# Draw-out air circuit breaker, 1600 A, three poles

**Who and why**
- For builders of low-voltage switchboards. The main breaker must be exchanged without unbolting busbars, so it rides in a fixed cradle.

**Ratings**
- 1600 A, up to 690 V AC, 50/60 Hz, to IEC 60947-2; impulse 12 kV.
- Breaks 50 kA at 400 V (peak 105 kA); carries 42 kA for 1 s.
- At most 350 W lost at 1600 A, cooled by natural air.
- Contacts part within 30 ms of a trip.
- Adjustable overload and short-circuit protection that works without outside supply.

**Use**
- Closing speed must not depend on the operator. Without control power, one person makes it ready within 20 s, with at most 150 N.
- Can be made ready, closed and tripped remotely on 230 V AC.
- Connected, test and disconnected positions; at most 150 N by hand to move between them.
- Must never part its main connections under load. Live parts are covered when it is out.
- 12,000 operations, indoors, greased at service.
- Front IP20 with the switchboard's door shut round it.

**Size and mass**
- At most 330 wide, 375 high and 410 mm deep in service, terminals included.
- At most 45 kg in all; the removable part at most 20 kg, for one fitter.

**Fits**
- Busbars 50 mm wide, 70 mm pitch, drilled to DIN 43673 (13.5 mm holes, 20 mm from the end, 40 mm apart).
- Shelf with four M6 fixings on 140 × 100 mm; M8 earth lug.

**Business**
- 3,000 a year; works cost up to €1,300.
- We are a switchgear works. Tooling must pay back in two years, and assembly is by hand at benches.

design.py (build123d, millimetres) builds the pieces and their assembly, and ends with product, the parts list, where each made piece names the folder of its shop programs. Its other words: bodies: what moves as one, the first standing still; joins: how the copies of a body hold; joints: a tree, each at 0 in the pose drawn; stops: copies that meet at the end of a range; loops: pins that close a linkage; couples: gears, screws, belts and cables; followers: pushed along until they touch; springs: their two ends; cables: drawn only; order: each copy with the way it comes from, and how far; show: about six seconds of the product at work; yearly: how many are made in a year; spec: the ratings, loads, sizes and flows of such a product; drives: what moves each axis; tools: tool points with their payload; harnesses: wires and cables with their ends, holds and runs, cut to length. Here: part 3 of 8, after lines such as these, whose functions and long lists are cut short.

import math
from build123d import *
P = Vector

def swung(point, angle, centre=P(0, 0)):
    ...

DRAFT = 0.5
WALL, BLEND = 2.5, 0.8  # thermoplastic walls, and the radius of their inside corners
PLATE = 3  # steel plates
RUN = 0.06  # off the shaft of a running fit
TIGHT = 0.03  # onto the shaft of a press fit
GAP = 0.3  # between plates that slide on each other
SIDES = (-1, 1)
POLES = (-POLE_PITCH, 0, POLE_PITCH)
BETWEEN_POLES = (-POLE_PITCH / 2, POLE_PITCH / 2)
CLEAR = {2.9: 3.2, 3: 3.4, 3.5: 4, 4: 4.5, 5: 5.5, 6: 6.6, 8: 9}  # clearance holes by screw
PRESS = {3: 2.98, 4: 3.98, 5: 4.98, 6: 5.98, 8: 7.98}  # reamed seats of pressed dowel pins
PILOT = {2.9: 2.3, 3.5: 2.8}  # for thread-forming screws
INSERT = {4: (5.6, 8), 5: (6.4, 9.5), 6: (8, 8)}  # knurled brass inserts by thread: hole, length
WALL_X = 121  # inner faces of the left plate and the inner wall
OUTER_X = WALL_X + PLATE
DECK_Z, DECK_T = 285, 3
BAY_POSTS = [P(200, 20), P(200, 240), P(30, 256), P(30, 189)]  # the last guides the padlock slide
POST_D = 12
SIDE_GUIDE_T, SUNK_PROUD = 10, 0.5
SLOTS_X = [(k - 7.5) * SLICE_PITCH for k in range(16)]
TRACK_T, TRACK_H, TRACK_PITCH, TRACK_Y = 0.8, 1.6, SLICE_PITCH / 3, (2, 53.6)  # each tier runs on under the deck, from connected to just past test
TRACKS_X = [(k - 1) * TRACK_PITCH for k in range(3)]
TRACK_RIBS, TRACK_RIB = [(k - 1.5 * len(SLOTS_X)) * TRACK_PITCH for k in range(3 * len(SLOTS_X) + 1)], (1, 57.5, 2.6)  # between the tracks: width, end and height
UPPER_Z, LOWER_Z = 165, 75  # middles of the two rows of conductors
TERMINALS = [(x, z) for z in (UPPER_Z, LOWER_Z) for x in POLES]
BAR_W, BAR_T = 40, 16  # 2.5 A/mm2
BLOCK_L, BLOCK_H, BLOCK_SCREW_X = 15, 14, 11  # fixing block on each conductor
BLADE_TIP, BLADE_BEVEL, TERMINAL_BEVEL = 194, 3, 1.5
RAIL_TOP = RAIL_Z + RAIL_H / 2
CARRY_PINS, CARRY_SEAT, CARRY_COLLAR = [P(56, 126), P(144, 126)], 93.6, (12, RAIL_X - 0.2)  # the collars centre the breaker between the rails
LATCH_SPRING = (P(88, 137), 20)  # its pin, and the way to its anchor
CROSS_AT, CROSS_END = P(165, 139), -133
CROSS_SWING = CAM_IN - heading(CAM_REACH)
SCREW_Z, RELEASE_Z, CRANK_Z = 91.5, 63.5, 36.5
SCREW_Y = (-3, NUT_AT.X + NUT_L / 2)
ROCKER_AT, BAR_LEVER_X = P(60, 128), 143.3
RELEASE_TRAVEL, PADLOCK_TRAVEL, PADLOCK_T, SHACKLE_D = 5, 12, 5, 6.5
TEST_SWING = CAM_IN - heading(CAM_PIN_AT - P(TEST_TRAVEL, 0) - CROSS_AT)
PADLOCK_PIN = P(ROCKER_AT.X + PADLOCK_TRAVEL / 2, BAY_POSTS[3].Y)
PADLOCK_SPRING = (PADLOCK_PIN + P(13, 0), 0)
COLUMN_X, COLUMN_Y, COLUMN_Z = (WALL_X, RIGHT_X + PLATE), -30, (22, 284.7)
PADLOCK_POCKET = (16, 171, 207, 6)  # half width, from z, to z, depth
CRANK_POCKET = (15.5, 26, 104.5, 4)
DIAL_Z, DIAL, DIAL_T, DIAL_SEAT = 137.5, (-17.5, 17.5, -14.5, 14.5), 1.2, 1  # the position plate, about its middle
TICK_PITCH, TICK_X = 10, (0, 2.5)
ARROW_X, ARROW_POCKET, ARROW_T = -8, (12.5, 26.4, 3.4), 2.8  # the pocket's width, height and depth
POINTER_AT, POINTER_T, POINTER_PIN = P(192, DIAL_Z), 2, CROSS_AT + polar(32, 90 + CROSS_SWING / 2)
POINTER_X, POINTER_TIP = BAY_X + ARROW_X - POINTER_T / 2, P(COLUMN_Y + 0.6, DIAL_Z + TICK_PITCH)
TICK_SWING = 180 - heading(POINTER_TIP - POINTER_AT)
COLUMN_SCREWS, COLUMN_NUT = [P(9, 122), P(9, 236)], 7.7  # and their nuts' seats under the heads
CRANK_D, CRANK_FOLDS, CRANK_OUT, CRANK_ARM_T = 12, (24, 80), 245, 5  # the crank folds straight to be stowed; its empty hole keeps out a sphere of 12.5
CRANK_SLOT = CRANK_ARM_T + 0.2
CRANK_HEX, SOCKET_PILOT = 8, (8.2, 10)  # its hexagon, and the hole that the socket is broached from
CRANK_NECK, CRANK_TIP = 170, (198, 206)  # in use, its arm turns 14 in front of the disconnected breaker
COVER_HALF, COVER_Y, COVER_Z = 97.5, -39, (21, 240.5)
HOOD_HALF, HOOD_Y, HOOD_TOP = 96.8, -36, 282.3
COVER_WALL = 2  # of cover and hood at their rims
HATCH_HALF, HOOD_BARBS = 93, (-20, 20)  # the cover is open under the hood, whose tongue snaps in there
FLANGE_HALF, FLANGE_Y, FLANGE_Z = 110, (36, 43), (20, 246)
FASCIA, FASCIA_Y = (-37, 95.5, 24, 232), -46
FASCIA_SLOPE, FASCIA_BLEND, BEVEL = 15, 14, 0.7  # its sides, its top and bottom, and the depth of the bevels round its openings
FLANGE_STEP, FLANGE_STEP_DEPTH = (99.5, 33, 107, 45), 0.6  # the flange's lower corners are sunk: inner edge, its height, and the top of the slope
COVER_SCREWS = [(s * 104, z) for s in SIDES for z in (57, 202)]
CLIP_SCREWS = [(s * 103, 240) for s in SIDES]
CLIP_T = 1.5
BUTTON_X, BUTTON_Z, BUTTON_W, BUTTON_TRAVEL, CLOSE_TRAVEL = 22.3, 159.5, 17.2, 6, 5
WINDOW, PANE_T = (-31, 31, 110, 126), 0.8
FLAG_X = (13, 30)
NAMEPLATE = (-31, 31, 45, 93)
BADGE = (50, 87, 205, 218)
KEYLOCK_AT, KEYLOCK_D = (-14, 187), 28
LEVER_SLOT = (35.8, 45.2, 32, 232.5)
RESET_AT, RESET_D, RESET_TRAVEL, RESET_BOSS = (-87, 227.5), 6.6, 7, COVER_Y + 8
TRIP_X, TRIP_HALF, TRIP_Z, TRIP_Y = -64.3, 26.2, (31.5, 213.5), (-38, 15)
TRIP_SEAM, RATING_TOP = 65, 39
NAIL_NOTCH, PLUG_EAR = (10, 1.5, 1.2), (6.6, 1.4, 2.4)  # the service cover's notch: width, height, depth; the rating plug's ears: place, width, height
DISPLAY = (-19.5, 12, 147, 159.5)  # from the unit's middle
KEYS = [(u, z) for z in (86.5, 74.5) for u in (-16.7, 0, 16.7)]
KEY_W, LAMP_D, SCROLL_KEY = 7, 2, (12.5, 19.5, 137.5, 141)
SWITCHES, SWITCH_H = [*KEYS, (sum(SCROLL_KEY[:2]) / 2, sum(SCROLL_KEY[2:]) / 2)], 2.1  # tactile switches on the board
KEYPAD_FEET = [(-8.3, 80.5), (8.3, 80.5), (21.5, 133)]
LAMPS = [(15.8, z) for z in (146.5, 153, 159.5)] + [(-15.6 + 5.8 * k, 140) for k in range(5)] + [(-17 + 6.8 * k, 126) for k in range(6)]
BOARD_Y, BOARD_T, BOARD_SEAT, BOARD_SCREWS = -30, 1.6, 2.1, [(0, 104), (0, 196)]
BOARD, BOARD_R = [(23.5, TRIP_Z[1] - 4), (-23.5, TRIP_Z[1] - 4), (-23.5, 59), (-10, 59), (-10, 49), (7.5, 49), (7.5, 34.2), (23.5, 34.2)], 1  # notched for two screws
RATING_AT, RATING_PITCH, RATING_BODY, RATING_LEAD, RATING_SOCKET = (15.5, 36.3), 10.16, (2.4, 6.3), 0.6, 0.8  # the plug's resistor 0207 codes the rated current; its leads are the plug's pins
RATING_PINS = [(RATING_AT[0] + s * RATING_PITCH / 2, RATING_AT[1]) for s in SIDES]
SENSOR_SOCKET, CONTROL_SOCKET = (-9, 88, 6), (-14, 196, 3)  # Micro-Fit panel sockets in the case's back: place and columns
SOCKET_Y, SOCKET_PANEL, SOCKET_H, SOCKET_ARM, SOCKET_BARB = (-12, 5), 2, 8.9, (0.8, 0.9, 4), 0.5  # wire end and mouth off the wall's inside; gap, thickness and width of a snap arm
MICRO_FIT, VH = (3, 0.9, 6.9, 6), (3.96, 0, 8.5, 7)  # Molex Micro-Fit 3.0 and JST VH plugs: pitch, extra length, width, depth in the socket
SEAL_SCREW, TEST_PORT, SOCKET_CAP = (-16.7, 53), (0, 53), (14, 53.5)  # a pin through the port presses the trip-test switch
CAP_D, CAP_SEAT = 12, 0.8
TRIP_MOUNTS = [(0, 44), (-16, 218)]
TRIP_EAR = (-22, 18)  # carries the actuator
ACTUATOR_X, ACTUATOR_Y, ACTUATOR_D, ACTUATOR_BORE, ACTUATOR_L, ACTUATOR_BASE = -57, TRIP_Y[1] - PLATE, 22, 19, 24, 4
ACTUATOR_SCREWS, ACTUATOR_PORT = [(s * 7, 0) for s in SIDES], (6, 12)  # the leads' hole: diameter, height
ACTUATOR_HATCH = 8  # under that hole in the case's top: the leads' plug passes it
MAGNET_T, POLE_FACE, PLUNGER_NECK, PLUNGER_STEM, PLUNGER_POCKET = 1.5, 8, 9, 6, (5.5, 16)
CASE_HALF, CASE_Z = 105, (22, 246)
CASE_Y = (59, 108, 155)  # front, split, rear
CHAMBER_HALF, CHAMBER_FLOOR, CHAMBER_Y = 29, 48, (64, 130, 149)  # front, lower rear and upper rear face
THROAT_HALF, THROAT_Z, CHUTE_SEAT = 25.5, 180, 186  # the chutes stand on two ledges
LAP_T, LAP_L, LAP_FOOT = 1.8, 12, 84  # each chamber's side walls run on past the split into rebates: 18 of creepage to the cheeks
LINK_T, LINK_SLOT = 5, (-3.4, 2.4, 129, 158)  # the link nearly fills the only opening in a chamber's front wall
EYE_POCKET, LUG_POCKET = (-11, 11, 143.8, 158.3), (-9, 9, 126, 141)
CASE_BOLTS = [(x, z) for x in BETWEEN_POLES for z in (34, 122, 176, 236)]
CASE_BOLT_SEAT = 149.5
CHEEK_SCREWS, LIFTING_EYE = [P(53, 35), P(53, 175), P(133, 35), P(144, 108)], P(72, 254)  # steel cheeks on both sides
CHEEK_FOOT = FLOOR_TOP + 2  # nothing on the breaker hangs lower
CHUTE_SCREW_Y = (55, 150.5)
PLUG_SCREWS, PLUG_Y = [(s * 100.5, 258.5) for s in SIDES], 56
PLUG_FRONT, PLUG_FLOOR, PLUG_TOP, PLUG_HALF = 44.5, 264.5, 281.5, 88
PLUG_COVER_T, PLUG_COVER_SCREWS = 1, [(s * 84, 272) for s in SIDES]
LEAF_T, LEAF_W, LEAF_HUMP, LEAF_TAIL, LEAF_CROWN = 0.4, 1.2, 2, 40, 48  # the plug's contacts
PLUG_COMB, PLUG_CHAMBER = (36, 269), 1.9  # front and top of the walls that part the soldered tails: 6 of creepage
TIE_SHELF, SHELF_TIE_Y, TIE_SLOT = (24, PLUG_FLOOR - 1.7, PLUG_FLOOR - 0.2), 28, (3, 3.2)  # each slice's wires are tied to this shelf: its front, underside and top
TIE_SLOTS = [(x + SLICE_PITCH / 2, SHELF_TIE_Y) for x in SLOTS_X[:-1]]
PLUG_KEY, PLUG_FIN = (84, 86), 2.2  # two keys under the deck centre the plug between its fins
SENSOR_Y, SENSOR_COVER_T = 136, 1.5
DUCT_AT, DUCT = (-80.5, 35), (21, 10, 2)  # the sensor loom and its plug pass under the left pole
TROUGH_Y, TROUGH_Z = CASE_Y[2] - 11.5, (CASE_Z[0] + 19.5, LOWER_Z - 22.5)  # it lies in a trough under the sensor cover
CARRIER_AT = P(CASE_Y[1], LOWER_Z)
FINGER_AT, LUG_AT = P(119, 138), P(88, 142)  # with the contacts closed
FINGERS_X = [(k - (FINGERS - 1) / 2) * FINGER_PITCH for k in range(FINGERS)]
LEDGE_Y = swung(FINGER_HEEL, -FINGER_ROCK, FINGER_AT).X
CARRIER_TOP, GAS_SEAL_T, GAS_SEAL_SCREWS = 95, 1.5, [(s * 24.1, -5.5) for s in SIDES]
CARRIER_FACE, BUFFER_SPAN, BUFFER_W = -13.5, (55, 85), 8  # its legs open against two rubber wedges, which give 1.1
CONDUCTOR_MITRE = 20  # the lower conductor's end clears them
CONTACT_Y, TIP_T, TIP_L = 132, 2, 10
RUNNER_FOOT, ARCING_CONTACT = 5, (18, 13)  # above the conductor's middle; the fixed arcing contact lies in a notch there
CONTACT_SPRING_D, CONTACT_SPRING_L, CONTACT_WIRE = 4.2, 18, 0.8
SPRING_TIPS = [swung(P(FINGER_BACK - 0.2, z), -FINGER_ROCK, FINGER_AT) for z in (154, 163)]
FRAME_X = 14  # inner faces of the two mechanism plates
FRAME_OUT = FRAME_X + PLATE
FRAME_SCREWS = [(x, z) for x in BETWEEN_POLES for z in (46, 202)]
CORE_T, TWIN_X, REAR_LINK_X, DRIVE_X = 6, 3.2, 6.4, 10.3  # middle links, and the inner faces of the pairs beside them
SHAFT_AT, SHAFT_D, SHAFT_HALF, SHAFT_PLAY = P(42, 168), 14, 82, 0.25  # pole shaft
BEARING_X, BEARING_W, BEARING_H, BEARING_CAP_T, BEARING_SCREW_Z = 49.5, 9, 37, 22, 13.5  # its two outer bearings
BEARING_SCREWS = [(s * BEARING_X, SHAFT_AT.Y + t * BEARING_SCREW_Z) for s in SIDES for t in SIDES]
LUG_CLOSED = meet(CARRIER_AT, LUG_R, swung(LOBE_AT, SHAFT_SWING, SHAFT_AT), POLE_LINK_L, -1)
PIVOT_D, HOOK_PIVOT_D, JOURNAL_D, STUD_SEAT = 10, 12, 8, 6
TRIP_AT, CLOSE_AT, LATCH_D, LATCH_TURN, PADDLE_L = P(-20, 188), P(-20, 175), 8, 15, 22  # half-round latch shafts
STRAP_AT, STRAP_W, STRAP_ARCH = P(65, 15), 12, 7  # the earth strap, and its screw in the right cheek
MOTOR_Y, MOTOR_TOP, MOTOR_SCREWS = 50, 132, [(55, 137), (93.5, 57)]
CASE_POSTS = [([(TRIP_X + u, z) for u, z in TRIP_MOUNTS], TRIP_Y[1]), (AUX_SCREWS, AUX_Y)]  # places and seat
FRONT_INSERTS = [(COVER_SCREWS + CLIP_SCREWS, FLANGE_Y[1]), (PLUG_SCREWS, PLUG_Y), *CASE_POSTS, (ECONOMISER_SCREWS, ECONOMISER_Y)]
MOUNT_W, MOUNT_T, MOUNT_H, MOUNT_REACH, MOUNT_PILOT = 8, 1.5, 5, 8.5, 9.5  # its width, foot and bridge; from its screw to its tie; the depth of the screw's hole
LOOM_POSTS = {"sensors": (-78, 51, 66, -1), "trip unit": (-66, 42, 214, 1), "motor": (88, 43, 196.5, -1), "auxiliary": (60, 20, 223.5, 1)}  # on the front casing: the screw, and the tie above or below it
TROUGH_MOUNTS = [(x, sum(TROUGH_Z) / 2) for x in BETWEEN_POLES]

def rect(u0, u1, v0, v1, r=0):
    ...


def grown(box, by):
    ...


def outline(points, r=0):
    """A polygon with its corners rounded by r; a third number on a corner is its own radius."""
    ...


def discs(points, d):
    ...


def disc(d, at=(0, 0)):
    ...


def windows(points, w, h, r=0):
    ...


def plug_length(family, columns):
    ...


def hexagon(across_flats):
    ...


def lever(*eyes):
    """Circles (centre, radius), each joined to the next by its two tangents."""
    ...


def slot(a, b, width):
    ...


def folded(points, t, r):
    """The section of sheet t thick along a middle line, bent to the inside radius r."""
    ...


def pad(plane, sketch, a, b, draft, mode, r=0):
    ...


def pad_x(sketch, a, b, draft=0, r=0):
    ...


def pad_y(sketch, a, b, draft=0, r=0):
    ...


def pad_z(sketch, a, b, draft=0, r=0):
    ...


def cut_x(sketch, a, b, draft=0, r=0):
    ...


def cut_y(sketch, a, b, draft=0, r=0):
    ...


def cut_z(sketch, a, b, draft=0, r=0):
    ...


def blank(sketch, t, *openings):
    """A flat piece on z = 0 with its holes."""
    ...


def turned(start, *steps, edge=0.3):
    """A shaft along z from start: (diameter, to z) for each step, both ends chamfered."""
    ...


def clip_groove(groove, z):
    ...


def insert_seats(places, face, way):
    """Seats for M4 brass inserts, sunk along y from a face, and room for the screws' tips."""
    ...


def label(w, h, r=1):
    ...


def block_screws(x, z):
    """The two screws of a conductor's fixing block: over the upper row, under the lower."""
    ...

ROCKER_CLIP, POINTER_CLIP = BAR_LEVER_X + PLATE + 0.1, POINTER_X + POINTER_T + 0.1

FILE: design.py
def make_pointer_stud():
    with BuildPart() as part:
        turned(WALL_X, (STUD_SEAT + TIGHT, OUTER_X), (11, POINTER_X - 0.1), (JOURNAL_D - RUN, POINTER_CLIP + 2.3))
        clip_groove(6, POINTER_CLIP)
    return part.part


def make_position_pointer():
    """Its arch rests on the racking lever's pin, which lets it down by one tick for each position."""
    connected, between, test, disconnected = (swung(swung(POINTER_PIN, -swing, CROSS_AT) - POINTER_AT, -ticks * TICK_SWING)
                                              for swing, ticks in ((0, 0), (TEST_SWING / 2, 0.5), (TEST_SWING, 1), (CROSS_SWING, 2)))
    tip, rise, end = POINTER_TIP - POINTER_AT, P(0, 4), disconnected + (disconnected - test) / 4
    with BuildPart() as part:
        blank(lever(((0, 0), 8), (end + P(4, 3), 6), (between + rise, 6), (connected + rise, 6), (tip + P(16, 0), 3)) + Pos(tip) * rect(0, 16, -POINTER_T / 2, POINTER_T / 2), POINTER_T,
              disc(JOURNAL_D + 0.15))
        with BuildSketch():
            with BuildLine():
                ThreePointArc(connected, between, test)
                Polyline(test, end, end - P(3, 10), connected - P(20, 12), connected)
            make_face()
            offset(amount=PRESS[4] / 2)
        extrude(amount=POINTER_T, dir=(0, 0, 1), mode=Mode.SUBTRACT)
    return part.part


def make_pointer_arrow():
    """Bonded onto the pointer's tip, in front of the plate's slot."""
    with BuildPart() as part:
        pad_z(outline([(-3.5, -1.8), (0.5, -1.8), (0.5, -2.8), (4, 0), (0.5, 2.8), (0.5, 1.8), (-3.5, 1.8)], 0.3), 0, ARROW_T, DRAFT)
        cut_z(windows([(0, 0)], POINTER_T + 0.1, POINTER_T + 0.1), 0, POINTER_T, DRAFT)
    return part.part


def make_padlock_slide():
    """Pulled out, it shows three holes for padlocks and drops the barring lever across the crank hole."""
    post, pin, tail = BAY_POSTS[3].X, PADLOCK_PIN.X, PADLOCK_SPRING[0].X
    with BuildPart() as part:
        blank(outline([(COLUMN_Y - 1, -16), (5, -16), (12, -11), (tail + 7, -11), (tail + 7, 11), (12, 11), (5, 16), (COLUMN_Y - 1, 16)], 2.5), PADLOCK_T, disc(PRESS[3], (tail, 0)),
              slot((post + 0.1, 0), (post + PADLOCK_TRAVEL - 0.1, 0), POST_D + 0.2), slot((pin, -1), (pin, 1.5), 4.2), discs([(COLUMN_Y + 12, z) for z in (-10, 0, 10)], SHACKLE_D))
    return part.part


def make_barring_lever():
    pin = PADLOCK_PIN - ROCKER_AT
    with BuildPart() as part:
        blank(lever((pin, 5), ((0, 0), 9), (P(-16, 124) - ROCKER_AT, 4), (P(-16, SCREW_Z + 9.5) - ROCKER_AT, 3)), PLATE,
              disc(PIVOT_D + 0.2), disc(PRESS[4], pin))
    return part.part


def make_racking_column():
    """x = 0 is the middle of the racking bay."""
    half, (low, high), inside = (COLUMN_X[1] - COLUMN_X[0]) / 2, COLUMN_Z, COLUMN_Y + WALL
    with BuildPart() as part:
        pad_y(rect(-half, half, low, high, 1.5), 0, COLUMN_Y, DRAFT)
        fillet(part.faces().sort_by(Axis.Y)[0].edges(), 0.8)
        cut_y(rect(WALL - half, half - WALL, low + WALL, high - WALL, 1.2), 0, inside, DRAFT, BLEND)
        for w, z0, z1, depth in (PADLOCK_POCKET, CRANK_POCKET):
            pad_y(rect(*grown((-w, w, z0, z1), 1.8), 5.8), inside, COLUMN_Y + depth + WALL, DRAFT)
            cut_y(rect(-w, w, z0, z1, 4), COLUMN_Y, COLUMN_Y + depth, 8, BLEND)
        cut_y(rect(-half - 1, 3.3 - half, low - 1, high + 1), 0, -10.3, DRAFT)  # room for the inner wall
        pad_y(outline([(2 - half, 283), (-half - 7, 283), (-half - 7, 271), (-half - 14, 271), (-half - 14, 267), (-half - 3.5, 267), (-half - 3.5, 258.5),
                       (-half - 6, 258.5), (-half - 6, 255), (2 - half, 255)]), -13, -10.3)  # lead clip
        for screw in COLUMN_SCREWS:
            pad_y(rect(half - COLUMN_NUT - 0.3, half - 5.4, screw.Y - 4.6, screw.Y + 4.6), inside, screw.X + 5, DRAFT)
            pad_y(windows([(half - 6.5, screw.Y + s * 4.5) for s in SIDES], 11, 2.4), inside, screw.X + 5, DRAFT)  # they keep the nut from turning
        cut_y(rect(half - PLATE - 0.18, half + 1, low, high), 20, 0, DRAFT)
        cut_x(discs(COLUMN_SCREWS, CLEAR[4]), half - COLUMN_NUT - 1, half)
        cut_y(Pos(0, DIAL_Z) * rect(*grown(DIAL, 0.1)), COLUMN_Y, COLUMN_Y + DIAL_SEAT)
        cut_y(windows([(ARROW_X, DIAL_Z)], ARROW_POCKET[0] + 2.4, ARROW_POCKET[1] + 2.4), COLUMN_Y, inside)
        cut_y(windows([(0, PADLOCK_PIN.Y)], PADLOCK_T + 0.4, 32.4), COLUMN_Y + PADLOCK_POCKET[3], inside + PADLOCK_POCKET[3])
        pad_y(disc(15, (0, SCREW_Z)), inside + CRANK_POCKET[3], -19.5, DRAFT)
        cut_y(disc(11.5, (0, SCREW_Z)), COLUMN_Y, 0)
        pad_y(rect(6.3, 8.1, SCREW_Z - 10, SCREW_Z + 8), inside + CRANK_POCKET[3], SCREW_Y[0] - 0.5, DRAFT)  # leads the crank to the screw's head
        cut_y(disc(9.8, (0, RELEASE_Z)) + disc(CRANK_D + 0.3, (0, CRANK_Z)), COLUMN_Y, inside + CRANK_POCKET[3])
    return part.part


def make_position_plate():
    """y = 0 is its face. The arrow runs in its pocket; the three ticks are connected, test and disconnected."""
    width, height, depth = ARROW_POCKET
    with BuildPart() as part:
        pad_y(rect(*DIAL, 0.5), 0, DIAL_T)
        pad_y(windows([(ARROW_X, 0)], width + 2.2, height + 2.2, 2.3), DIAL_T, depth + DIAL_T, 1, BLEND)
        cut_y(windows([(ARROW_X, 0)], width, height, 1.2), 0, depth, 1, 0.3)
        cut_y(windows([(ARROW_X, 0)], POINTER_T + 1, 2 * TICK_PITCH + 2 * POINTER_T, 0.5), depth, depth + DIAL_T)
        pad_y(windows([(ARROW_X + s * (POINTER_T + 0.2), 0) for s in SIDES], DIAL_T, height - 1), depth + DIAL_T, depth + 8, DRAFT)  # they guide the pointer
        for z in (-TICK_PITCH, 0, TICK_PITCH):
            cut_y(outline([(TICK_X[0], z), (TICK_X[1], z - 1), (TICK_X[1], z + 1)]), 0, 0.3)
    return part.part


def crank_fork(y, way):
    cut_x(rect(-CRANK_D, CRANK_D, y - way * 5, y + way * 10), -CRANK_SLOT / 2, CRANK_SLOT / 2)
    cut_x(disc(PRESS[4], (0, y)), -CRANK_D, CRANK_D)


def make_crank_grip():
    with BuildPart() as part:
        turned(-35.5, (17.5, COLUMN_Y + CRANK_POCKET[3]), (CRANK_D, CRANK_FOLDS[0] + 6), edge=1)
        crank_fork(CRANK_FOLDS[0], 1)
    return part.part


def make_crank_arm():
    """Each end has one square corner, so that it folds one way only."""
    length, r = CRANK_FOLDS[1] - CRANK_FOLDS[0], 4.95
    ends = [(0, 0), (length, 0)]
    with BuildPart() as part:
        blank(slot(*ends, 2 * r) + rect(-r, 0, -r, 0) + rect(length, length + r, 0, r), CRANK_ARM_T, discs(ends, 4.2))
    return part.part


def make_crank_shaft():
    with BuildPart() as part:
        turned(CRANK_FOLDS[1] - 6, (CRANK_D, CRANK_NECK), (10, CRANK_TIP[0]), edge=0.3)
        pad_z(hexagon(CRANK_HEX), *CRANK_TIP)
        crank_fork(CRANK_FOLDS[1], -1)
    return part.part

# ================================================================ front cover and its fittings
def fascia(inset):
    """The cover's raised field, or its inside so far in."""
    (x0, x1, low, high), root, face = grown(FASCIA, -inset), COVER_Y + inset, FASCIA_Y + inset
    with BuildPart() as part:
        pad_y(rect(x0, x1, low, high, 6.5 - inset), root, face - 1, FASCIA_SLOPE)
        pad(Plane.YZ, outline([(root, low - 2.5), (face, low + 5, FASCIA_BLEND - inset), (face, high - 5, FASCIA_BLEND - inset), (root, high + 2.5)]), x0 - 1, x1 + 1, 0, Mode.INTERSECT)
        fillet([e for e in part.edges() if e.bounding_box().max.Y < root - 0.1 and sum(e in f.edges() for f in part.faces() if f.bounding_box().max.Y > root - 0.1)], 1.5)
    return part.part


def make_front_cover():
    (flange, rim), inside = FLANGE_Y, FASCIA_Y + WALL
    box, skirt = (-COVER_HALF, COVER_HALF, *COVER_Z), (-FLANGE_HALF, FLANGE_HALF, *FLANGE_Z)
    buttons = [(s * BUTTON_X, BUTTON_Z) for s in SIDES]
    step_in, step_low, step_out, step_high = FLANGE_STEP
    with BuildPart() as part:
        pad_y(rect(*box, 2), flange, COVER_Y, DRAFT, BLEND)
        add(fascia(0))
        pad_y(rect(*skirt, 2), rim, flange, DRAFT)
        cut_y(rect(*grown(skirt, -2), 1), rim, flange + PLATE, DRAFT)
        cut_y(rect(*grown(box, -COVER_WALL), 2.4), rim, COVER_Y + WALL, 1, BLEND)
        add(fascia(WALL), mode=Mode.SUBTRACT)
        cut_y(rect(-HATCH_HALF, HATCH_HALF, COVER_Z[1] - 4.5, FLANGE_Z[1] + 1), rim, HOOD_Y + 0.8, DRAFT)
        pad_y(windows(buttons, BUTTON_W + 3.4, BUTTON_W + 3.4, 3), inside, inside + 8, DRAFT)  # button guides
        pad_y(rect(*grown(LEVER_SLOT, 1.4)[:2], FASCIA[2] + FASCIA_BLEND, FASCIA[3] - FASCIA_BLEND), inside, inside + 5, DRAFT)
        pad_y(disc(RESET_D + 3.4, RESET_AT), COVER_Y + WALL, RESET_BOSS, DRAFT)
        pad_y(discs(COVER_SCREWS, 11.6) + discs(CLIP_SCREWS, 9), flange + PLATE, rim, DRAFT)
        cut_y(windows(buttons, BUTTON_W + 0.6, BUTTON_W + 0.6, 2.3), FASCIA_Y, inside + 8, DRAFT)
        cut_y(rect(*LEVER_SLOT, 1), FASCIA_Y, COVER_Y + WALL, DRAFT)
        cut_y(rect(*WINDOW, 1.5), FASCIA_Y, inside)
        cut_y(windows(buttons, BUTTON_W + 3.4, BUTTON_W + 3.4, 3.7) + rect(*grown(WINDOW, 1.4), 2.9), FASCIA_Y, FASCIA_Y + BEVEL, 60)
        cut_y(rect(TRIP_X - TRIP_HALF - 0.5, TRIP_X + TRIP_HALF + 0.5, TRIP_Z[0] - 0.5, TRIP_Z[1] + 0.5, 0.8), COVER_Y, COVER_Y + WALL)
        cut_y(disc(RESET_D + 0.5, RESET_AT), COVER_Y, RESET_BOSS, DRAFT)
        cut_y(rect(*grown(NAMEPLATE, 0.2), 4.2), FASCIA_Y, FASCIA_Y + 0.3)
        cut_y(rect(*BADGE, 1.5), FASCIA_Y, FASCIA_Y + 0.7)
        cut_y(disc(KEYLOCK_D, KEYLOCK_AT) - disc(KEYLOCK_D - 1.4, KEYLOCK_AT), FASCIA_Y, FASCIA_Y + 1)  # knock-out for a key lock
        for s in SIDES:
            edge, foot = s * (FLANGE_HALF + 1), FLANGE_Z[0] - 1
            cut_y(outline([(s * step_in, foot), (s * step_in, step_low), (s * step_out, step_high), (edge, step_high), (edge, foot)]), flange, flange + FLANGE_STEP_DEPTH, DRAFT)
        cut_y(discs(COVER_SCREWS, 8.8), flange, rim - WALL, DRAFT)
        cut_y(discs(COVER_SCREWS + CLIP_SCREWS, CLEAR[4]), flange, rim)
    return part.part


def clip_outline(side):
    """About its screw."""
    return outline([(side * x, z) for x, z in ((-4.5, 6), (7, 6), (7, -17), (-4.5, -3))], 1)


def make_hood():
    """Covers the coils and the plug's leads. Its two ears lie under the cover clips, and its tongue snaps into the cover."""
    (flange, rim), low, inside = FLANGE_Y, COVER_Z[1], HOOD_Y + WALL
    tongue, catch = HOOD_Y + 1, low - COVER_WALL - 1.45
    with BuildPart() as part:
        pad_y(outline([(-HOOD_HALF, low), (HOOD_HALF, low), (HOOD_HALF, HOOD_TOP, 2), (-HOOD_HALF, HOOD_TOP, 2)]), rim, HOOD_Y, DRAFT)
        fillet(part.faces().sort_by(Axis.Y)[0].edges().sort_by(Axis.Z)[1:], 1.2)
        cut_y(rect(COVER_WALL - HOOD_HALF, HOOD_HALF - COVER_WALL, low - 10, HOOD_TOP - COVER_WALL, 2.4), rim, inside, 1, BLEND)
        cut_y(rect(-FLANGE_HALF, FLANGE_HALF, low - 1, FLANGE_Z[1] + 0.2), rim, flange, DRAFT)
        pad_y(rect(2 - HATCH_HALF, HATCH_HALF - 2, catch - 2.5, low + 2, 1), tongue, inside)
        for x in HOOD_BARBS:
            pad_x(outline([(tongue, catch), (tongue - 0.8, catch), (tongue, catch - 2.5)]), x - 8, x + 8)
        for s, screw in zip(SIDES, CLIP_SCREWS):
            pad_y(Pos(screw) * clip_outline(s) + rect(s * (HOOD_HALF - 1), screw[0], low + 0.5, FLANGE_Z[1]), flange, flange - COVER_WALL)
        cut_y(discs(CLIP_SCREWS, CLEAR[4]), flange, flange - COVER_WALL)
    return part.part


def make_cover_clip():
    with BuildPart() as part:
        blank(clip_outline(-1), CLIP_T, disc(CLEAR[4]))
    return part.part


def make_push_button():
    """y = 0 is its face; the nose behind presses the paddle, the two ears stop it in the cover."""
    ears, tip = WALL + 8.5, TRIP_AT.X - 3.5 - FASCIA_Y + 0.5
    with BuildPart() as part:
        pad_y(windows([(0, 0)], BUTTON_W, BUTTON_W, 2), ears + 1.5, 0, DRAFT)
        fillet(part.faces().sort_by(Axis.Y)[0].edges(), 0.8)
        pad_y(windows([(0, 0)], BUTTON_W + 3, 10), ears, ears + 1.5)
        cut_y(windows([(0, 0)], BUTTON_W - 3.6, BUTTON_W - 3.6, 0.5), ears + 1.5, 2, DRAFT)
        pad_y(rect(-1.3, 1.3, 4, BUTTON_W / 2 - 0.3), 2, tip, DRAFT)
    return part.part


def make_flag_bezel():
    x0, x1, z0, z1 = WINDOW
    with BuildPart() as part:
        pad_y(windows([(0, 0)], x1 - x0 - 0.2, z1 - z0 - 0.2, 1.5), BEVEL + PANE_T, WALL)
        pad_y(windows([(0, 0)], x1 - x0 + 2, z1 - z0 + 5, 1.5), WALL, WALL + 1.2)
        cut_y(windows([(s * sum(FLAG_X) / 2, 0) for s in SIDES], FLAG_X[1] - FLAG_X[0] - 0.4, 12, 1), 0, WALL + 1.2)
    return part.part


def make_flag_window():
    with BuildPart() as part:
        blank(rect(*grown(WINDOW, -0.15), 1.4), PANE_T)
    return part.part


def make_nameplate():
    return label(NAMEPLATE[1] - NAMEPLATE[0], NAMEPLATE[3] - NAMEPLATE[2], 4)


TRIP_HORN_H, TRIP_HORN_W, TRIP_HORN_L, PLUNGER_BOSS = 30.5, 6, 32, 5  # the trip paddle's horn is bent across to the actuator
YOKE_Y = TRIP_AT.X + TRIP_HORN_W / 2  # the reset button's yoke lies behind it


def make_reset_button():
    """Rides on the actuator's plunger: it pops out with it, and holds the trip shaft turned until it is pressed back."""
    x, z = RESET_AT
    horn = TRIP_AT.Y + TRIP_HORN_H + PLATE / 2
    with BuildPart() as part:
        pad_y(lever(((x, z), 4.5), ((ACTUATOR_X, z), 6), ((ACTUATOR_X + 1, horn), 5)), YOKE_Y, YOKE_Y + PLATE)
        pad_y(disc(RESET_D + 0.3, RESET_AT), YOKE_Y, COVER_Y - 0.8, DRAFT)
        pad_y(disc(RESET_D + 2.2, RESET_AT), YOKE_Y, RESET_BOSS + RESET_TRAVEL, DRAFT)
        cut_y(disc(5.2, RESET_AT), YOKE_Y + PLATE, RESET_BOSS + RESET_TRAVEL + 1.5, DRAFT)
        cut_y(disc(4, RESET_AT), YOKE_Y + PLATE, COVER_Y + 2, DRAFT)
        pad_y(disc(PLUNGER_STEM + 4.5, (ACTUATOR_X, z)), YOKE_Y, YOKE_Y - PLUNGER_BOSS, DRAFT)
        cut_y(disc(PLUNGER_STEM - TIGHT, (ACTUATOR_X, z)), YOKE_Y - PLUNGER_BOSS, YOKE_Y + PLATE)
    return part.part


# ================================================================ trip unit; x = 0 is its middle
def socket_span(columns):
    """A panel socket's length over its two snap arms."""
    return plug_length(MICRO_FIT, columns) + 2 * (1 + sum(SOCKET_ARM[:2]))


def trip_unit_moulding():
    (low, high), (face, back) = TRIP_Z, TRIP_Y
    box, board = (-TRIP_HALF, TRIP_HALF, low, high), BOARD_Y + BOARD_T
    with BuildPart() as part:
        pad_y(rect(*box, 1.5), face + WALL, back, DRAFT)
        pad_y(rect(*TRIP_EAR, high - 2, RESET_AT[1] + ACTUATOR_D / 2, 2), back - PLATE, back)  # ear for the actuator
        pad_y(rect(*TRIP_EAR, high - 2, high + 0.42), back - PLATE, face + WALL, DRAFT)
        cut_y(rect(*grown(box, -2), 1.4), face + WALL, back - PLATE, DRAFT, BLEND)
        pad_y(discs(BOARD_SCREWS, 11.5), back - PLATE, board, DRAFT)
        pad_y(disc(11.5, SEAL_SCREW) + rect(1 - TRIP_HALF, SEAL_SCREW[0], SEAL_SCREW[1] - 5.75, SEAL_SCREW[1] + 5.75), back - PLATE, face + 14, DRAFT)
        pad_y(disc(6.2, SEAL_SCREW), face + 14, face + WALL + 2, DRAFT)
        cut_y(slot(SEAL_SCREW, (6.2 - TRIP_HALF, SEAL_SCREW[1]), 7.5), back, face + 16, DRAFT)
        pad_y(rect(TEST_PORT[0] - 6, TRIP_HALF - 1, TEST_PORT[1] + 1, TEST_PORT[1] + 3), back - PLATE, board, DRAFT)  # backs the test switch and socket
        cut_y(discs(BOARD_SCREWS, 7.5), back, board + BOARD_SEAT, DRAFT)
        cut_y(discs(BOARD_SCREWS, CLEAR[2.9]), board, board + BOARD_SEAT)
        cut_y(disc(PILOT[2.9], SEAL_SCREW), face, face + 14)
        cut_y(discs(TRIP_MOUNTS, CLEAR[4]) + discs([(ACTUATOR_X - TRIP_X + u, RESET_AT[1]) for u, _ in ACTUATOR_SCREWS], CLEAR[3]), back - PLATE, back)
        for u, z, columns in (SENSOR_SOCKET, CONTROL_SOCKET):
            cut_y(windows([(u, z)], socket_span(columns) + 0.2, SOCKET_H + 0.2), back - PLATE, back)
            cut_y(windows([(u, z)], socket_span(columns) + 3, SOCKET_H + 3, 1), back, back - PLATE + SOCKET_PANEL, DRAFT)
    return part.part


def make_trip_unit_case():
    with BuildPart() as part:
        add(trip_unit_moulding())
        cut_z(disc(ACTUATOR_HATCH, (ACTUATOR_X - TRIP_X, ACTUATOR_Y - ACTUATOR_PORT[1])), TRIP_Z[1] - PLATE, TRIP_Z[1] + 1)
    return part.part


def make_trip_unit_fascia():
    face = TRIP_Y[0]
    panel = (3.2 - TRIP_HALF, TRIP_HALF - 3.2, TRIP_SEAM + 2.5, TRIP_Z[1] - 3)
    with BuildPart() as part:
        pad_y(rect(-TRIP_HALF, TRIP_HALF, TRIP_SEAM + 0.2, TRIP_Z[1], 1), face, face + WALL)
        pad_y(discs(BOARD_SCREWS, 6), face + WALL, BOARD_Y, DRAFT)
        cut_y(discs(BOARD_SCREWS, PILOT[2.9]), BOARD_Y, face + 1.7)
        cut_y(rect(*panel, 1.5), face, face + 0.5)
        cut_y(rect(*DISPLAY, 0.5) + windows(KEYS, KEY_W + 0.4, KEY_W + 0.4, 1.4) + rect(*grown(SCROLL_KEY, 0.2), 1) + discs(LAMPS, LAMP_D), face, face + WALL)
    return part.part


def make_keypad():
    face = TRIP_Y[0]
    with BuildPart() as part:
        pad_y(outline([(-22, 69), (23.5, 69), (23.5, 143), (10.5, 143), (10.5, 135), (19.5, 135), (19.5, 92), (-22, 92)], 1), face + WALL, face + WALL + 1)
        pad_y(windows(KEYS, KEY_W, KEY_W, 1.2) + rect(*SCROLL_KEY, 0.8), face + WALL, face - 0.4)
        pad_y(discs(SWITCHES, 3), face + WALL + 1, BOARD_Y - SWITCH_H - 0.2)
        pad_y(discs(KEYPAD_FEET, 3), face + WALL + 1, BOARD_Y)
    return part.part


def make_light_guide():
    """A clear rod from each lamp on the board to its hole in the fascia, on a common web."""
    face, web = TRIP_Y[0], TRIP_Y[0] + WALL
    with BuildPart() as part:
        pad_y(outline([(-19, 124), (19, 124), (19, 128), (9.8, 128), (9.8, 143.6), (18, 143.6), (18, 162), (13.6, 162), (13.6, 146.2), (-19, 146.2)], 0.6), web, web + 1.5)
        pad_y(discs(LAMPS, LAMP_D - 0.05), web, face + 0.5)
        pad_y(discs(LAMPS, LAMP_D), web + 1.5, BOARD_Y - 1.3, 1)
    return part.part


def make_display_lens():
    with BuildPart() as part:
        blank(rect(*DISPLAY, 0.5), 2)
    return part.part


def make_trip_board():
    """It carries the four digits of the display, the lamps, the keys' switches and the test socket."""
    with BuildPart() as part:
        blank(outline(BOARD, BOARD_R), BOARD_T, discs(BOARD_SCREWS, CLEAR[2.9]), discs(RATING_PINS, RATING_SOCKET))
    return part.part


def make_service_cover():
    face = TRIP_Y[0]
    with BuildPart() as part:
        pad_y(outline([(-TRIP_HALF, RATING_TOP + 0.2), (-9, RATING_TOP + 0.2), (-8, RATING_TOP + 3), (8, RATING_TOP + 3), (9, RATING_TOP + 0.2), (TRIP_HALF, RATING_TOP + 0.2),
                       (TRIP_HALF, TRIP_SEAM - 0.2), (-TRIP_HALF, TRIP_SEAM - 0.2)], 0.8), face, face + WALL)
        pad_y(disc(9.5, SEAL_SCREW), face + WALL, face + WALL + 2)
        cut_y(disc(6.2, SEAL_SCREW), face, face + WALL)
        cut_y(windows([SEAL_SCREW], 10, 1.2) + windows([SEAL_SCREW], 1.2, 10), face, face + CAP_SEAT)  # for a seal's wire
        cut_y(disc(CLEAR[2.9], SEAL_SCREW) + disc(3.6, TEST_PORT) + disc(CAP_D, SOCKET_CAP), face, face + WALL + 2)
        cut_y(disc(14.8, SOCKET_CAP), face, face + CAP_SEAT)
        cut_y(windows([(0, TRIP_SEAM)], NAIL_NOTCH[0], 2 * NAIL_NOTCH[1], 0.5), face, face + NAIL_NOTCH[2], DRAFT)  # for a fingernail
    return part.part


def make_socket_cap():
    """A soft plug over the test socket; its bead catches behind the service cover."""
    neck = CAP_SEAT - WALL
    with BuildPart() as part:
        revolve(Plane.XZ * outline([(0, 1.4), (7.1, 1.4, 0.4), (7.1, 0), (CAP_D / 2, 0), (CAP_D / 2, neck), (CAP_D / 2 + 0.35, neck - 0.3), (CAP_D / 2 - 0.2, neck - 1.3), (4.8, neck - 1.3), (4.7, -0.5), (0, -0.5)]), Axis.Z)
        cut_z(Rot(Z=40) * rect(-4.5, 4.5, -0.7, 0.7), 0.5, 1.4)
    return part.part


def make_rating_plug():
    face, low = TRIP_Y[0], TRIP_Z[0]
    with BuildPart() as part:
        pad_y(rect(-TRIP_HALF, TRIP_HALF, low, RATING_TOP, 0.8), face, face + WALL)
        pad_y(rect(-7.5, 7.5, low + 2, RATING_TOP + 1, 1), face + WALL, face - 1.2, DRAFT)
        pad_y(windows([(s * PLUG_EAR[0], (low + RATING_TOP + 3) / 2) for s in SIDES], PLUG_EAR[1], 5, 0.5), face - 1.2, face - PLUG_EAR[2], DRAFT)  # ears to pull it by
        pad_y(rect(2.1 - TRIP_HALF, TRIP_HALF - 2.1, low + 2.1, RATING_TOP + 6, 1), face + WALL, face + WALL + 2, DRAFT)  # caught behind the service cover
        cut_y(rect(3.5 - TRIP_HALF, TRIP_HALF - 3.5, low + 3.3, RATING_TOP - 1.2, 0.5), face + WALL + 2, face + 2, 1)
        cut_y(rect(-6, 6, low + 3.5, RATING_TOP - 0.5, 0.5), face + WALL + 2, face + 0.8, 1)
    return part.part


# ================================================================ casings
def foot_pocket(x, top):
    """Cores out the casing under a pole, and leaves a wall for the cheeks' inserts."""
    return rect(max(x - 27, 12 - CASE_HALF), min(x + 27, CASE_HALF - 12), CASE_Z[0] + 7, top, 3)


def chambers(split, lower, upper):
    """The three pole chambers, the rooms of their chutes and the carriers' bearings, sunk from the split."""
    top = CASE_Z[1] + 2
    for x in POLES:
        cut_y(rect(x - CHAMBER_HALF, x + CHAMBER_HALF, CHAMBER_FLOOR, THROAT_Z, 3), split, lower, DRAFT)
        cut_y(rect(x - THROAT_HALF, x + THROAT_HALF, THROAT_Z - 2, CHUTE_SEAT + 2), split, lower, DRAFT)
        cut_y(rect(x - CHAMBER_HALF, x + CHAMBER_HALF, CHUTE_SEAT - 0.4, top), split, upper, DRAFT)
        cut_y(foot_pocket(x, CHAMBER_FLOOR - 7), split, lower, DRAFT)
        cut_x(disc(PIVOT_D + 0.2, CARRIER_AT), x - 32.2, x + 32.2)


def laps(inner, outer, low, high):
    """A strip along both side walls of each chamber, so far off their faces."""
    return windows([(x + s * (CHAMBER_HALF + (inner + outer) / 2), (low + high) / 2) for x in POLES for s in SIDES], outer - inner, high - low)


def link_ports():
    """Blind pockets for the pole levers' eyes in front and the carrier's lugs behind, and the link's slot between them."""
    front, inside = CASE_Y[0], CHAMBER_Y[0]
    for x in POLES:
        pad_y(rect(x - 13.5, x + 13.5, 141.7, 160, 2), inside, inside + 2.4, 1)
        pad_y(rect(x - 11.5, x + 11.5, 124, 143.5, 2), front, front - 0.8, 1)
        cut_y(Pos(x, 0) * rect(*EYE_POCKET, 1), front, inside + 0.5, 1)
        cut_y(rect(x - 7, x + 7, 150, 163.5, 1), front, inside - 2.5, 1)
        cut_y(Pos(x, 0) * rect(*LUG_POCKET, 1), inside, front + 1.2, 1)
        cut_y(Pos(x, 0) * rect(*LINK_SLOT, 0.3), front - 0.8, inside + 2.4, DRAFT)


def make_front_casing():
    (front, split, _), (low, high), rim = CASE_Y, CASE_Z, FLANGE_Y[1]
    pin = CARRY_PINS[0]
    with BuildPart() as part:
        pad_y(rect(-CASE_HALF, CASE_HALF, low, high, 2), front, split, DRAFT)
        chambers(split, CHAMBER_Y[0], CHAMBER_Y[0])
        pad_y(laps(0.1, 0.1 + LAP_T, LAP_FOOT, high - 0.5), split, split + LAP_L, DRAFT)
        pad_y(windows([(s * (CASE_HALF - 2.5), (low + high) / 2) for s in SIDES], 5, high - low, 2), front, rim, DRAFT)
        pad_y(discs(COVER_SCREWS + CLIP_SCREWS, 9), front, rim, DRAFT)
        pad_y(rect(3 - CASE_HALF, CASE_HALF - 3, high - 13, high), front, CHUTE_SCREW_Y[0] - 5, DRAFT)
        pad_y(windows([(s * (CASE_HALF - 7), p.Y) for s in SIDES for p in (pin, *CHEEK_SCREWS[:2])], 12, 14, 2), front, pin.X - 10, DRAFT)
        pad_y(windows([(s * (CASE_HALF - 13), pin.Y) for s in SIDES], 7, 12, 2), front, MOTOR_Y + 0.5, DRAFT)
        for y in (PLUG_Y, CHAMBER_Y[0] - 0.5):
            pad_y(windows([(x, z - 4.5) for x, z in PLUG_SCREWS], 8.6, 20, 1), front, y, DRAFT)
        pad_y(windows([(s * (FRAME_X + PLATE / 2 - 1.5), SHAFT_AT.Y) for s in SIDES], 6, SHAFT_D - 0.2), front, SHAFT_AT.X + 3, DRAFT)  # saddles of the pole shaft
        cut_x(disc(SHAFT_D + SHAFT_PLAY, SHAFT_AT), -FRAME_OUT - 1, FRAME_OUT + 1)
        pad_y(windows([(s * BEARING_X, SHAFT_AT.Y) for s in SIDES], BEARING_W + 1.5, BEARING_H + 0.5, 2), front, SHAFT_AT.X, DRAFT)
        pad_y(windows([(s * (BEARING_X - 10), SHAFT_AT.Y + t * BEARING_SCREW_Z) for s in SIDES for t in SIDES], 15, 6, 1), front, SHAFT_AT.X + 3, DRAFT)  # ribs tie the bearings to the walls between the poles
        for s in SIDES:
            cut_x(disc(SHAFT_D + SHAFT_PLAY, SHAFT_AT), s * (BEARING_X - BEARING_W), s * (BEARING_X + BEARING_W))
        for places, seat in CASE_POSTS:
            pad_y(discs(places, 11), front, seat, 1)
        pad_y(discs(MOTOR_SCREWS, 12), front, MOTOR_Y, 1)
        cut_y(discs(MOTOR_SCREWS, INSERT[5][0]), MOTOR_Y, MOTOR_Y + 10)
        for places, seat in FRONT_INSERTS:
            insert_seats(places, seat, 1)
        cut_y(discs(FRAME_SCREWS, 5), front, front + 16)
        cut_y(discs(BEARING_SCREWS, 5), SHAFT_AT.X, SHAFT_AT.X + 16)
        cut_y(discs(CASE_BOLTS, INSERT[5][0]), split, split - 15)
        cut_y(windows([DUCT_AT], *DUCT), CHAMBER_Y[0], front, 1)
        for x, seat, z, way in LOOM_POSTS.values():
            pad_y(slot((x, z), (x, z + way * MOUNT_REACH), MOUNT_W + 1.5), front, seat, 1)
            cut_y(disc(PILOT[2.9], (x, z)), seat, seat + MOUNT_PILOT)
        link_ports()
        cut_z(discs([(x, CHUTE_SCREW_Y[0]) for x in POLES], INSERT[4][0]), high, high - 9.5)
        for s in SIDES:
            cut_x(disc(PRESS[8], pin), s * CARRY_SEAT, s * CASE_HALF)
            cut_x(discs(CHEEK_SCREWS[:2], INSERT[5][0]), s * (CASE_HALF - 10), s * CASE_HALF)
    return part.part


def make_rear_casing():
    (_, split, rear), (low, high), (_, lower, upper) = CASE_Y, CASE_Z, CHAMBER_Y
    with BuildPart() as part:
        pad_y(rect(-CASE_HALF, CASE_HALF, low, high, 2), rear, split, DRAFT)
        chambers(split, lower, upper - 3.5)
        cut_y(laps(-GAP, 0.2 + LAP_T, LAP_FOOT - 0.2, high + 2), split, split + LAP_L + 0.2, DRAFT)
        for x in POLES:
            cut_y(rect(x - CHAMBER_HALF + GAP, x + CHAMBER_HALF - GAP, UPPER_Z - 13, THROAT_Z - GAP, 3), split, upper, DRAFT)
            cut_y(rect(x - THROAT_HALF + 1, x + THROAT_HALF - 1, UPPER_Z, high - 12, 3), split, upper, DRAFT)
        cut_y(windows([(x, LOWER_Z) for x in POLES], 2 * CHAMBER_HALF, 48, 3), rear, SENSOR_Y, DRAFT)
        bosses = windows([(s * (CASE_HALF - 7), p.Y) for s in SIDES for p in (CARRY_PINS[1], CHEEK_SCREWS[3])], 17, 12.5, 2)
        cut_y(windows([(x, 126) for x in POLES], 58, 45, 3) + [foot_pocket(x, low + 21) for x in POLES] - bosses, rear, SENSOR_Y, 1)
        cut_y(rect(POLES[0] - 10, POLES[2] + 5, *TROUGH_Z, 2), rear, TROUGH_Y, 1)  # trough for the sensor leads
        cut_y(discs(TROUGH_MOUNTS, PILOT[2.9]), TROUGH_Y, TROUGH_Y - MOUNT_PILOT)
        cut_y(windows([DUCT_AT], *DUCT), SENSOR_Y, lower, 1)
        cut_y(windows(TERMINALS[:3], BAR_W + 0.5, BAR_T + 0.5), rear, upper, 1)
        cut_y(windows(TERMINALS[3:], BAR_W + 0.5, BAR_T + 0.5), SENSOR_Y, lower, 1)
        for row, seat, inside in ((TERMINALS[:3], rear, upper), (TERMINALS[3:], SENSOR_Y, lower)):
            screws = [p for t in row for p in block_screws(*t)]
            cut_y(discs(screws, CLEAR[6]), seat, inside)
            cut_y(discs(screws, 13.44), seat, seat - 3.5, 45)
        cut_y(discs(CASE_BOLTS, CLEAR[5] + 0.7), CASE_BOLT_SEAT, split, DRAFT)
        cut_y(windows([(x, 189) for x in BETWEEN_POLES], 5, 78, 2), rear, rear - 3, 1)  # cores out the roots of the walls between the poles
        cut_y(discs(CASE_BOLTS, 10), rear, CASE_BOLT_SEAT, 1)
        insert_seats([(x, LOWER_Z) for x in BETWEEN_POLES], rear, -1)
        cut_z(discs([(x, CHUTE_SCREW_Y[1]) for x in POLES], INSERT[4][0]), high, high - 9.5)
        for s in SIDES:
            cut_x(disc(PRESS[8], CARRY_PINS[1]), s * CARRY_SEAT, s * CASE_HALF)
            cut_x(discs(CHEEK_SCREWS[2:], INSERT[5][0]), s * (CASE_HALF - 10), s * CASE_HALF)
    return part.part


def breaker_cheek(way, *openings):
    """Steadies the carrying pins and has the lifting eye; the breaker is set down on its lower edge, and its slot clears the rail latch's spring."""
    front, rear, low, high = FLANGE_Y[1] + 1, CASE_Y[2], CHEEK_FOOT, CASE_Z[1]
    with BuildPart() as part:
        blank(rect(front, rear, low, high, 3) + lever((LIFTING_EYE, 12), (LIFTING_EYE - P(0, 22), 24)), PLATE, disc(14, LIFTING_EYE), discs(CARRY_PINS, 8.2), discs(CHEEK_SCREWS, CLEAR[5]),
              windows([(front, z) for x, z in COVER_SCREWS + CLIP_SCREWS if x > 0], 32, 13, 2), rect(LATCH_SPRING[0].X - 5, rear + 2, RAIL_TOP + 2.5, RAIL_TOP + 17, 1), *openings)
        cut_z(discs(CHEEK_SCREWS, 11.2 - 2 * SUNK_PROUD), PLATE * (way < 0), PLATE * (way > 0), 45)
    return part.part


def make_left_cheek():
    return breaker_cheek(1)


def make_right_cheek():
    return breaker_cheek(-1, disc(5, STRAP_AT))


def make_control_plug():
    """The breaker's half of the control connector, under the terminal deck: a chamber for each contact, and a slotted shelf for the wires' ties."""
    half, z = PLUG_SCREWS[1]
    with BuildPart() as part:
        pad_y(rect(-half - 5, half + 5, z - 4.8, z + 5.5, 2), PLUG_Y - PLATE, PLUG_Y)
        pad_y(rect(-PLUG_HALF + 7, PLUG_HALF - 7, PLUG_FLOOR - 2, PLUG_TOP), PLUG_Y, PLUG_FRONT, DRAFT)
        pad_y(rect(-PLUG_HALF + 7.2, PLUG_HALF - 7.2, PLUG_FLOOR - 1.8, PLUG_COMB[1]), PLUG_FRONT, PLUG_COMB[0], DRAFT)
        pad_y(windows(PLUG_COVER_SCREWS, 8, 6), PLUG_Y, PLUG_FRONT, DRAFT)
        for s in SIDES:
            pad_y(rect(s * (PLUG_KEY[1] + 0.2), s * (PLUG_KEY[1] + 0.2 + PLUG_FIN), PLUG_FLOOR - 2, DECK_Z - 0.6), PLUG_Y, PLUG_FRONT, DRAFT)
        cut_y(windows([(x + u, PLUG_FLOOR + 9.85) for x in SLOTS_X for u in TRACKS_X], PLUG_CHAMBER, 20), PLUG_COMB[0], PLUG_Y - 2, DRAFT)
        pad_y(rect(8 - PLUG_HALF, PLUG_HALF - 8, *TIE_SHELF[1:]), PLUG_COMB[0], TIE_SHELF[0], DRAFT)
        cut_z(windows(TIE_SLOTS, *TIE_SLOT, 0.5), *TIE_SHELF[1:])
        cut_y(discs(PLUG_SCREWS, CLEAR[4]), PLUG_Y - PLATE, PLUG_Y)
        cut_y(discs(PLUG_COVER_SCREWS, PILOT[2.9] + 0.1), PLUG_FRONT, PLUG_Y, DRAFT)
    return part.part


def make_plug_cover():
    with BuildPart() as part:
        blank(rect(-PLUG_HALF - 1, PLUG_HALF + 1, PLUG_FLOOR + LEAF_T + 0.1, PLUG_TOP, 1), PLUG_COVER_T, discs(PLUG_COVER_SCREWS, CLEAR[2.9]),
              windows([(x, PLUG_FLOOR) for x in TRACK_RIBS], TRACK_PITCH - PLUG_CHAMBER + 0.4, 2 * (PLUG_COMB[1] + 0.1 - PLUG_FLOOR)))
    return part.part


def make_plug_contact():
    """Its crown wipes a track and its hump lies behind the cover; the lead is soldered to its tail."""
    floor, back = PLUG_FLOOR + LEAF_T / 2, PLUG_Y - 2 - LEAF_T / 2
    hump = [(PLUG_FRONT + 0.1 + k * LEAF_HUMP, floor + k % 2 * LEAF_HUMP) for k in range(3)]
    with BuildPart() as part:
        pad_x(folded([(LEAF_TAIL, floor), *hump, (back, floor), (back, PLUG_TOP - 4), (LEAF_CROWN, DECK_Z - TRACK_H + 0.6), (PLUG_FRONT + 1.3, PLUG_TOP - 0.5)], LEAF_T, 1), -LEAF_W / 2, LEAF_W / 2)
    return part.part


# ================================================================ poles
def conductor(front):
    """y = 0 is the tip of the blade."""
    with BuildPart() as part:
        pad_y(windows([(0, 0)], BAR_W, BAR_T), front - BLADE_TIP, 0)
        chamfer(part.edges().filter_by(Axis.X).group_by(Axis.Y)[-1], BLADE_BEVEL)
    return part.part


def make_upper_conductor():
    return conductor(CONTACT_Y + TIP_T)

def make_lower_conductor():
    front = CHAMBER_Y[1] - BLOCK_L
    end = front - BLADE_TIP
    with BuildPart() as part:
        add(conductor(front))
        cut_x(outline([(end, -BAR_T / 2), (end, BAR_T / 2), (end + BAR_T * math.tan(math.radians(CONDUCTOR_MITRE)), BAR_T / 2)]), -BAR_W / 2, BAR_W / 2)
    return part.part


def contact_pad(width, height):
    with BuildPart() as part:
        blank(rect(-width / 2, width / 2, 0, height), TIP_T)
    return part.part


def make_fixed_contact():
    return contact_pad(BAR_W, BAR_T / 2 + RUNNER_FOOT - 0.5)


def make_arcing_contact():
    return contact_pad(*ARCING_CONTACT)


def make_arc_runner():
    width, height = ARCING_CONTACT
    with BuildPart() as part:
        pad_x(folded([(TIP_T / 2, RUNNER_FOOT), (TIP_T / 2, 25), (14.5, 38.5), (14.5, 66)], TIP_T, TIP_T), -BAR_W / 2, BAR_W / 2)
        cut_y(windows([(0, RUNNER_FOOT)], width + 0.3, 2 * height + 0.3), 0, TIP_T)
    return part.part


def carrier_moulding():
    """Drawn closed, about its trunnions; the mould parts through them."""
    pin, lug, ledge = FINGER_AT - CARRIER_AT, LUG_CLOSED - CARRIER_AT, LEDGE_Y - CARRIER_AT.X
    inner, outer, crown = BAR_W / 2 + 0.3, CHAMBER_HALF - 1, (GAS_SEAL_SCREWS[0][1], CARRIER_TOP - 8.5)
    seat = outline([(CARRIER_FACE, 50), (CARRIER_FACE, CARRIER_TOP - 0.13, 2), (0, CARRIER_TOP), (1.3, CARRIER_TOP), (1.3, 50)])
    lean = 30 * math.tan(math.radians(DRAFT))
    with BuildPart() as part:
        for s in SIDES:
            pad_x(lever(((0, 0), 8), ((-2, 50), 11.5), (crown, 8)) + lever(((-2, 50), 11.5), (pin, 7), (crown, 8)) + seat, s * inner, s * outer)
            for x, way in ((s * inner, s), (s * outer, -s)):
                cut_z(outline([(x + way * lean, -30), (x, 0), (x + way * lean, 30), (x - way, 30), (x - way, -30)]), -10, CARRIER_TOP + 1)
            revolve(outline([(s * (outer - 1), 0), (s * 32, 0), (s * 31.8, PIVOT_D / 2), (s * (outer - 1), PIVOT_D / 2)]), Axis.X)
        pad_x(outline([(-12.5, 46), (0, 45.5), (ledge, 45.5), (ledge, CARRIER_TOP - 1), (0, CARRIER_TOP - 1), (-12.5, CARRIER_TOP - 1.5)]), -inner - 1, inner + 1)
        pad_x(lever((lug, 7.5), (lug + P(9, 0), 10)), -8.2, 8.2)
        cut_y(windows([(0, lug.Y)], CORE_T + 2 * GAP + 0.3, 30) + windows([(s * 10, lug.Y) for s in SIDES], 4.2, 30), lug.X - 8, -12.5, DRAFT)
        cut_y(windows([(0, lug.Y)], CORE_T + 2 * GAP - 0.1, 16), -12.5, -11.5)
        for tip in SPRING_TIPS:
            cut_y(discs([(x, tip.Y - CARRIER_AT.Y) for x in FINGERS_X], CONTACT_SPRING_D + 0.3), ledge, tip.X - CONTACT_SPRING_L - CARRIER_AT.X, DRAFT)
    return part.part
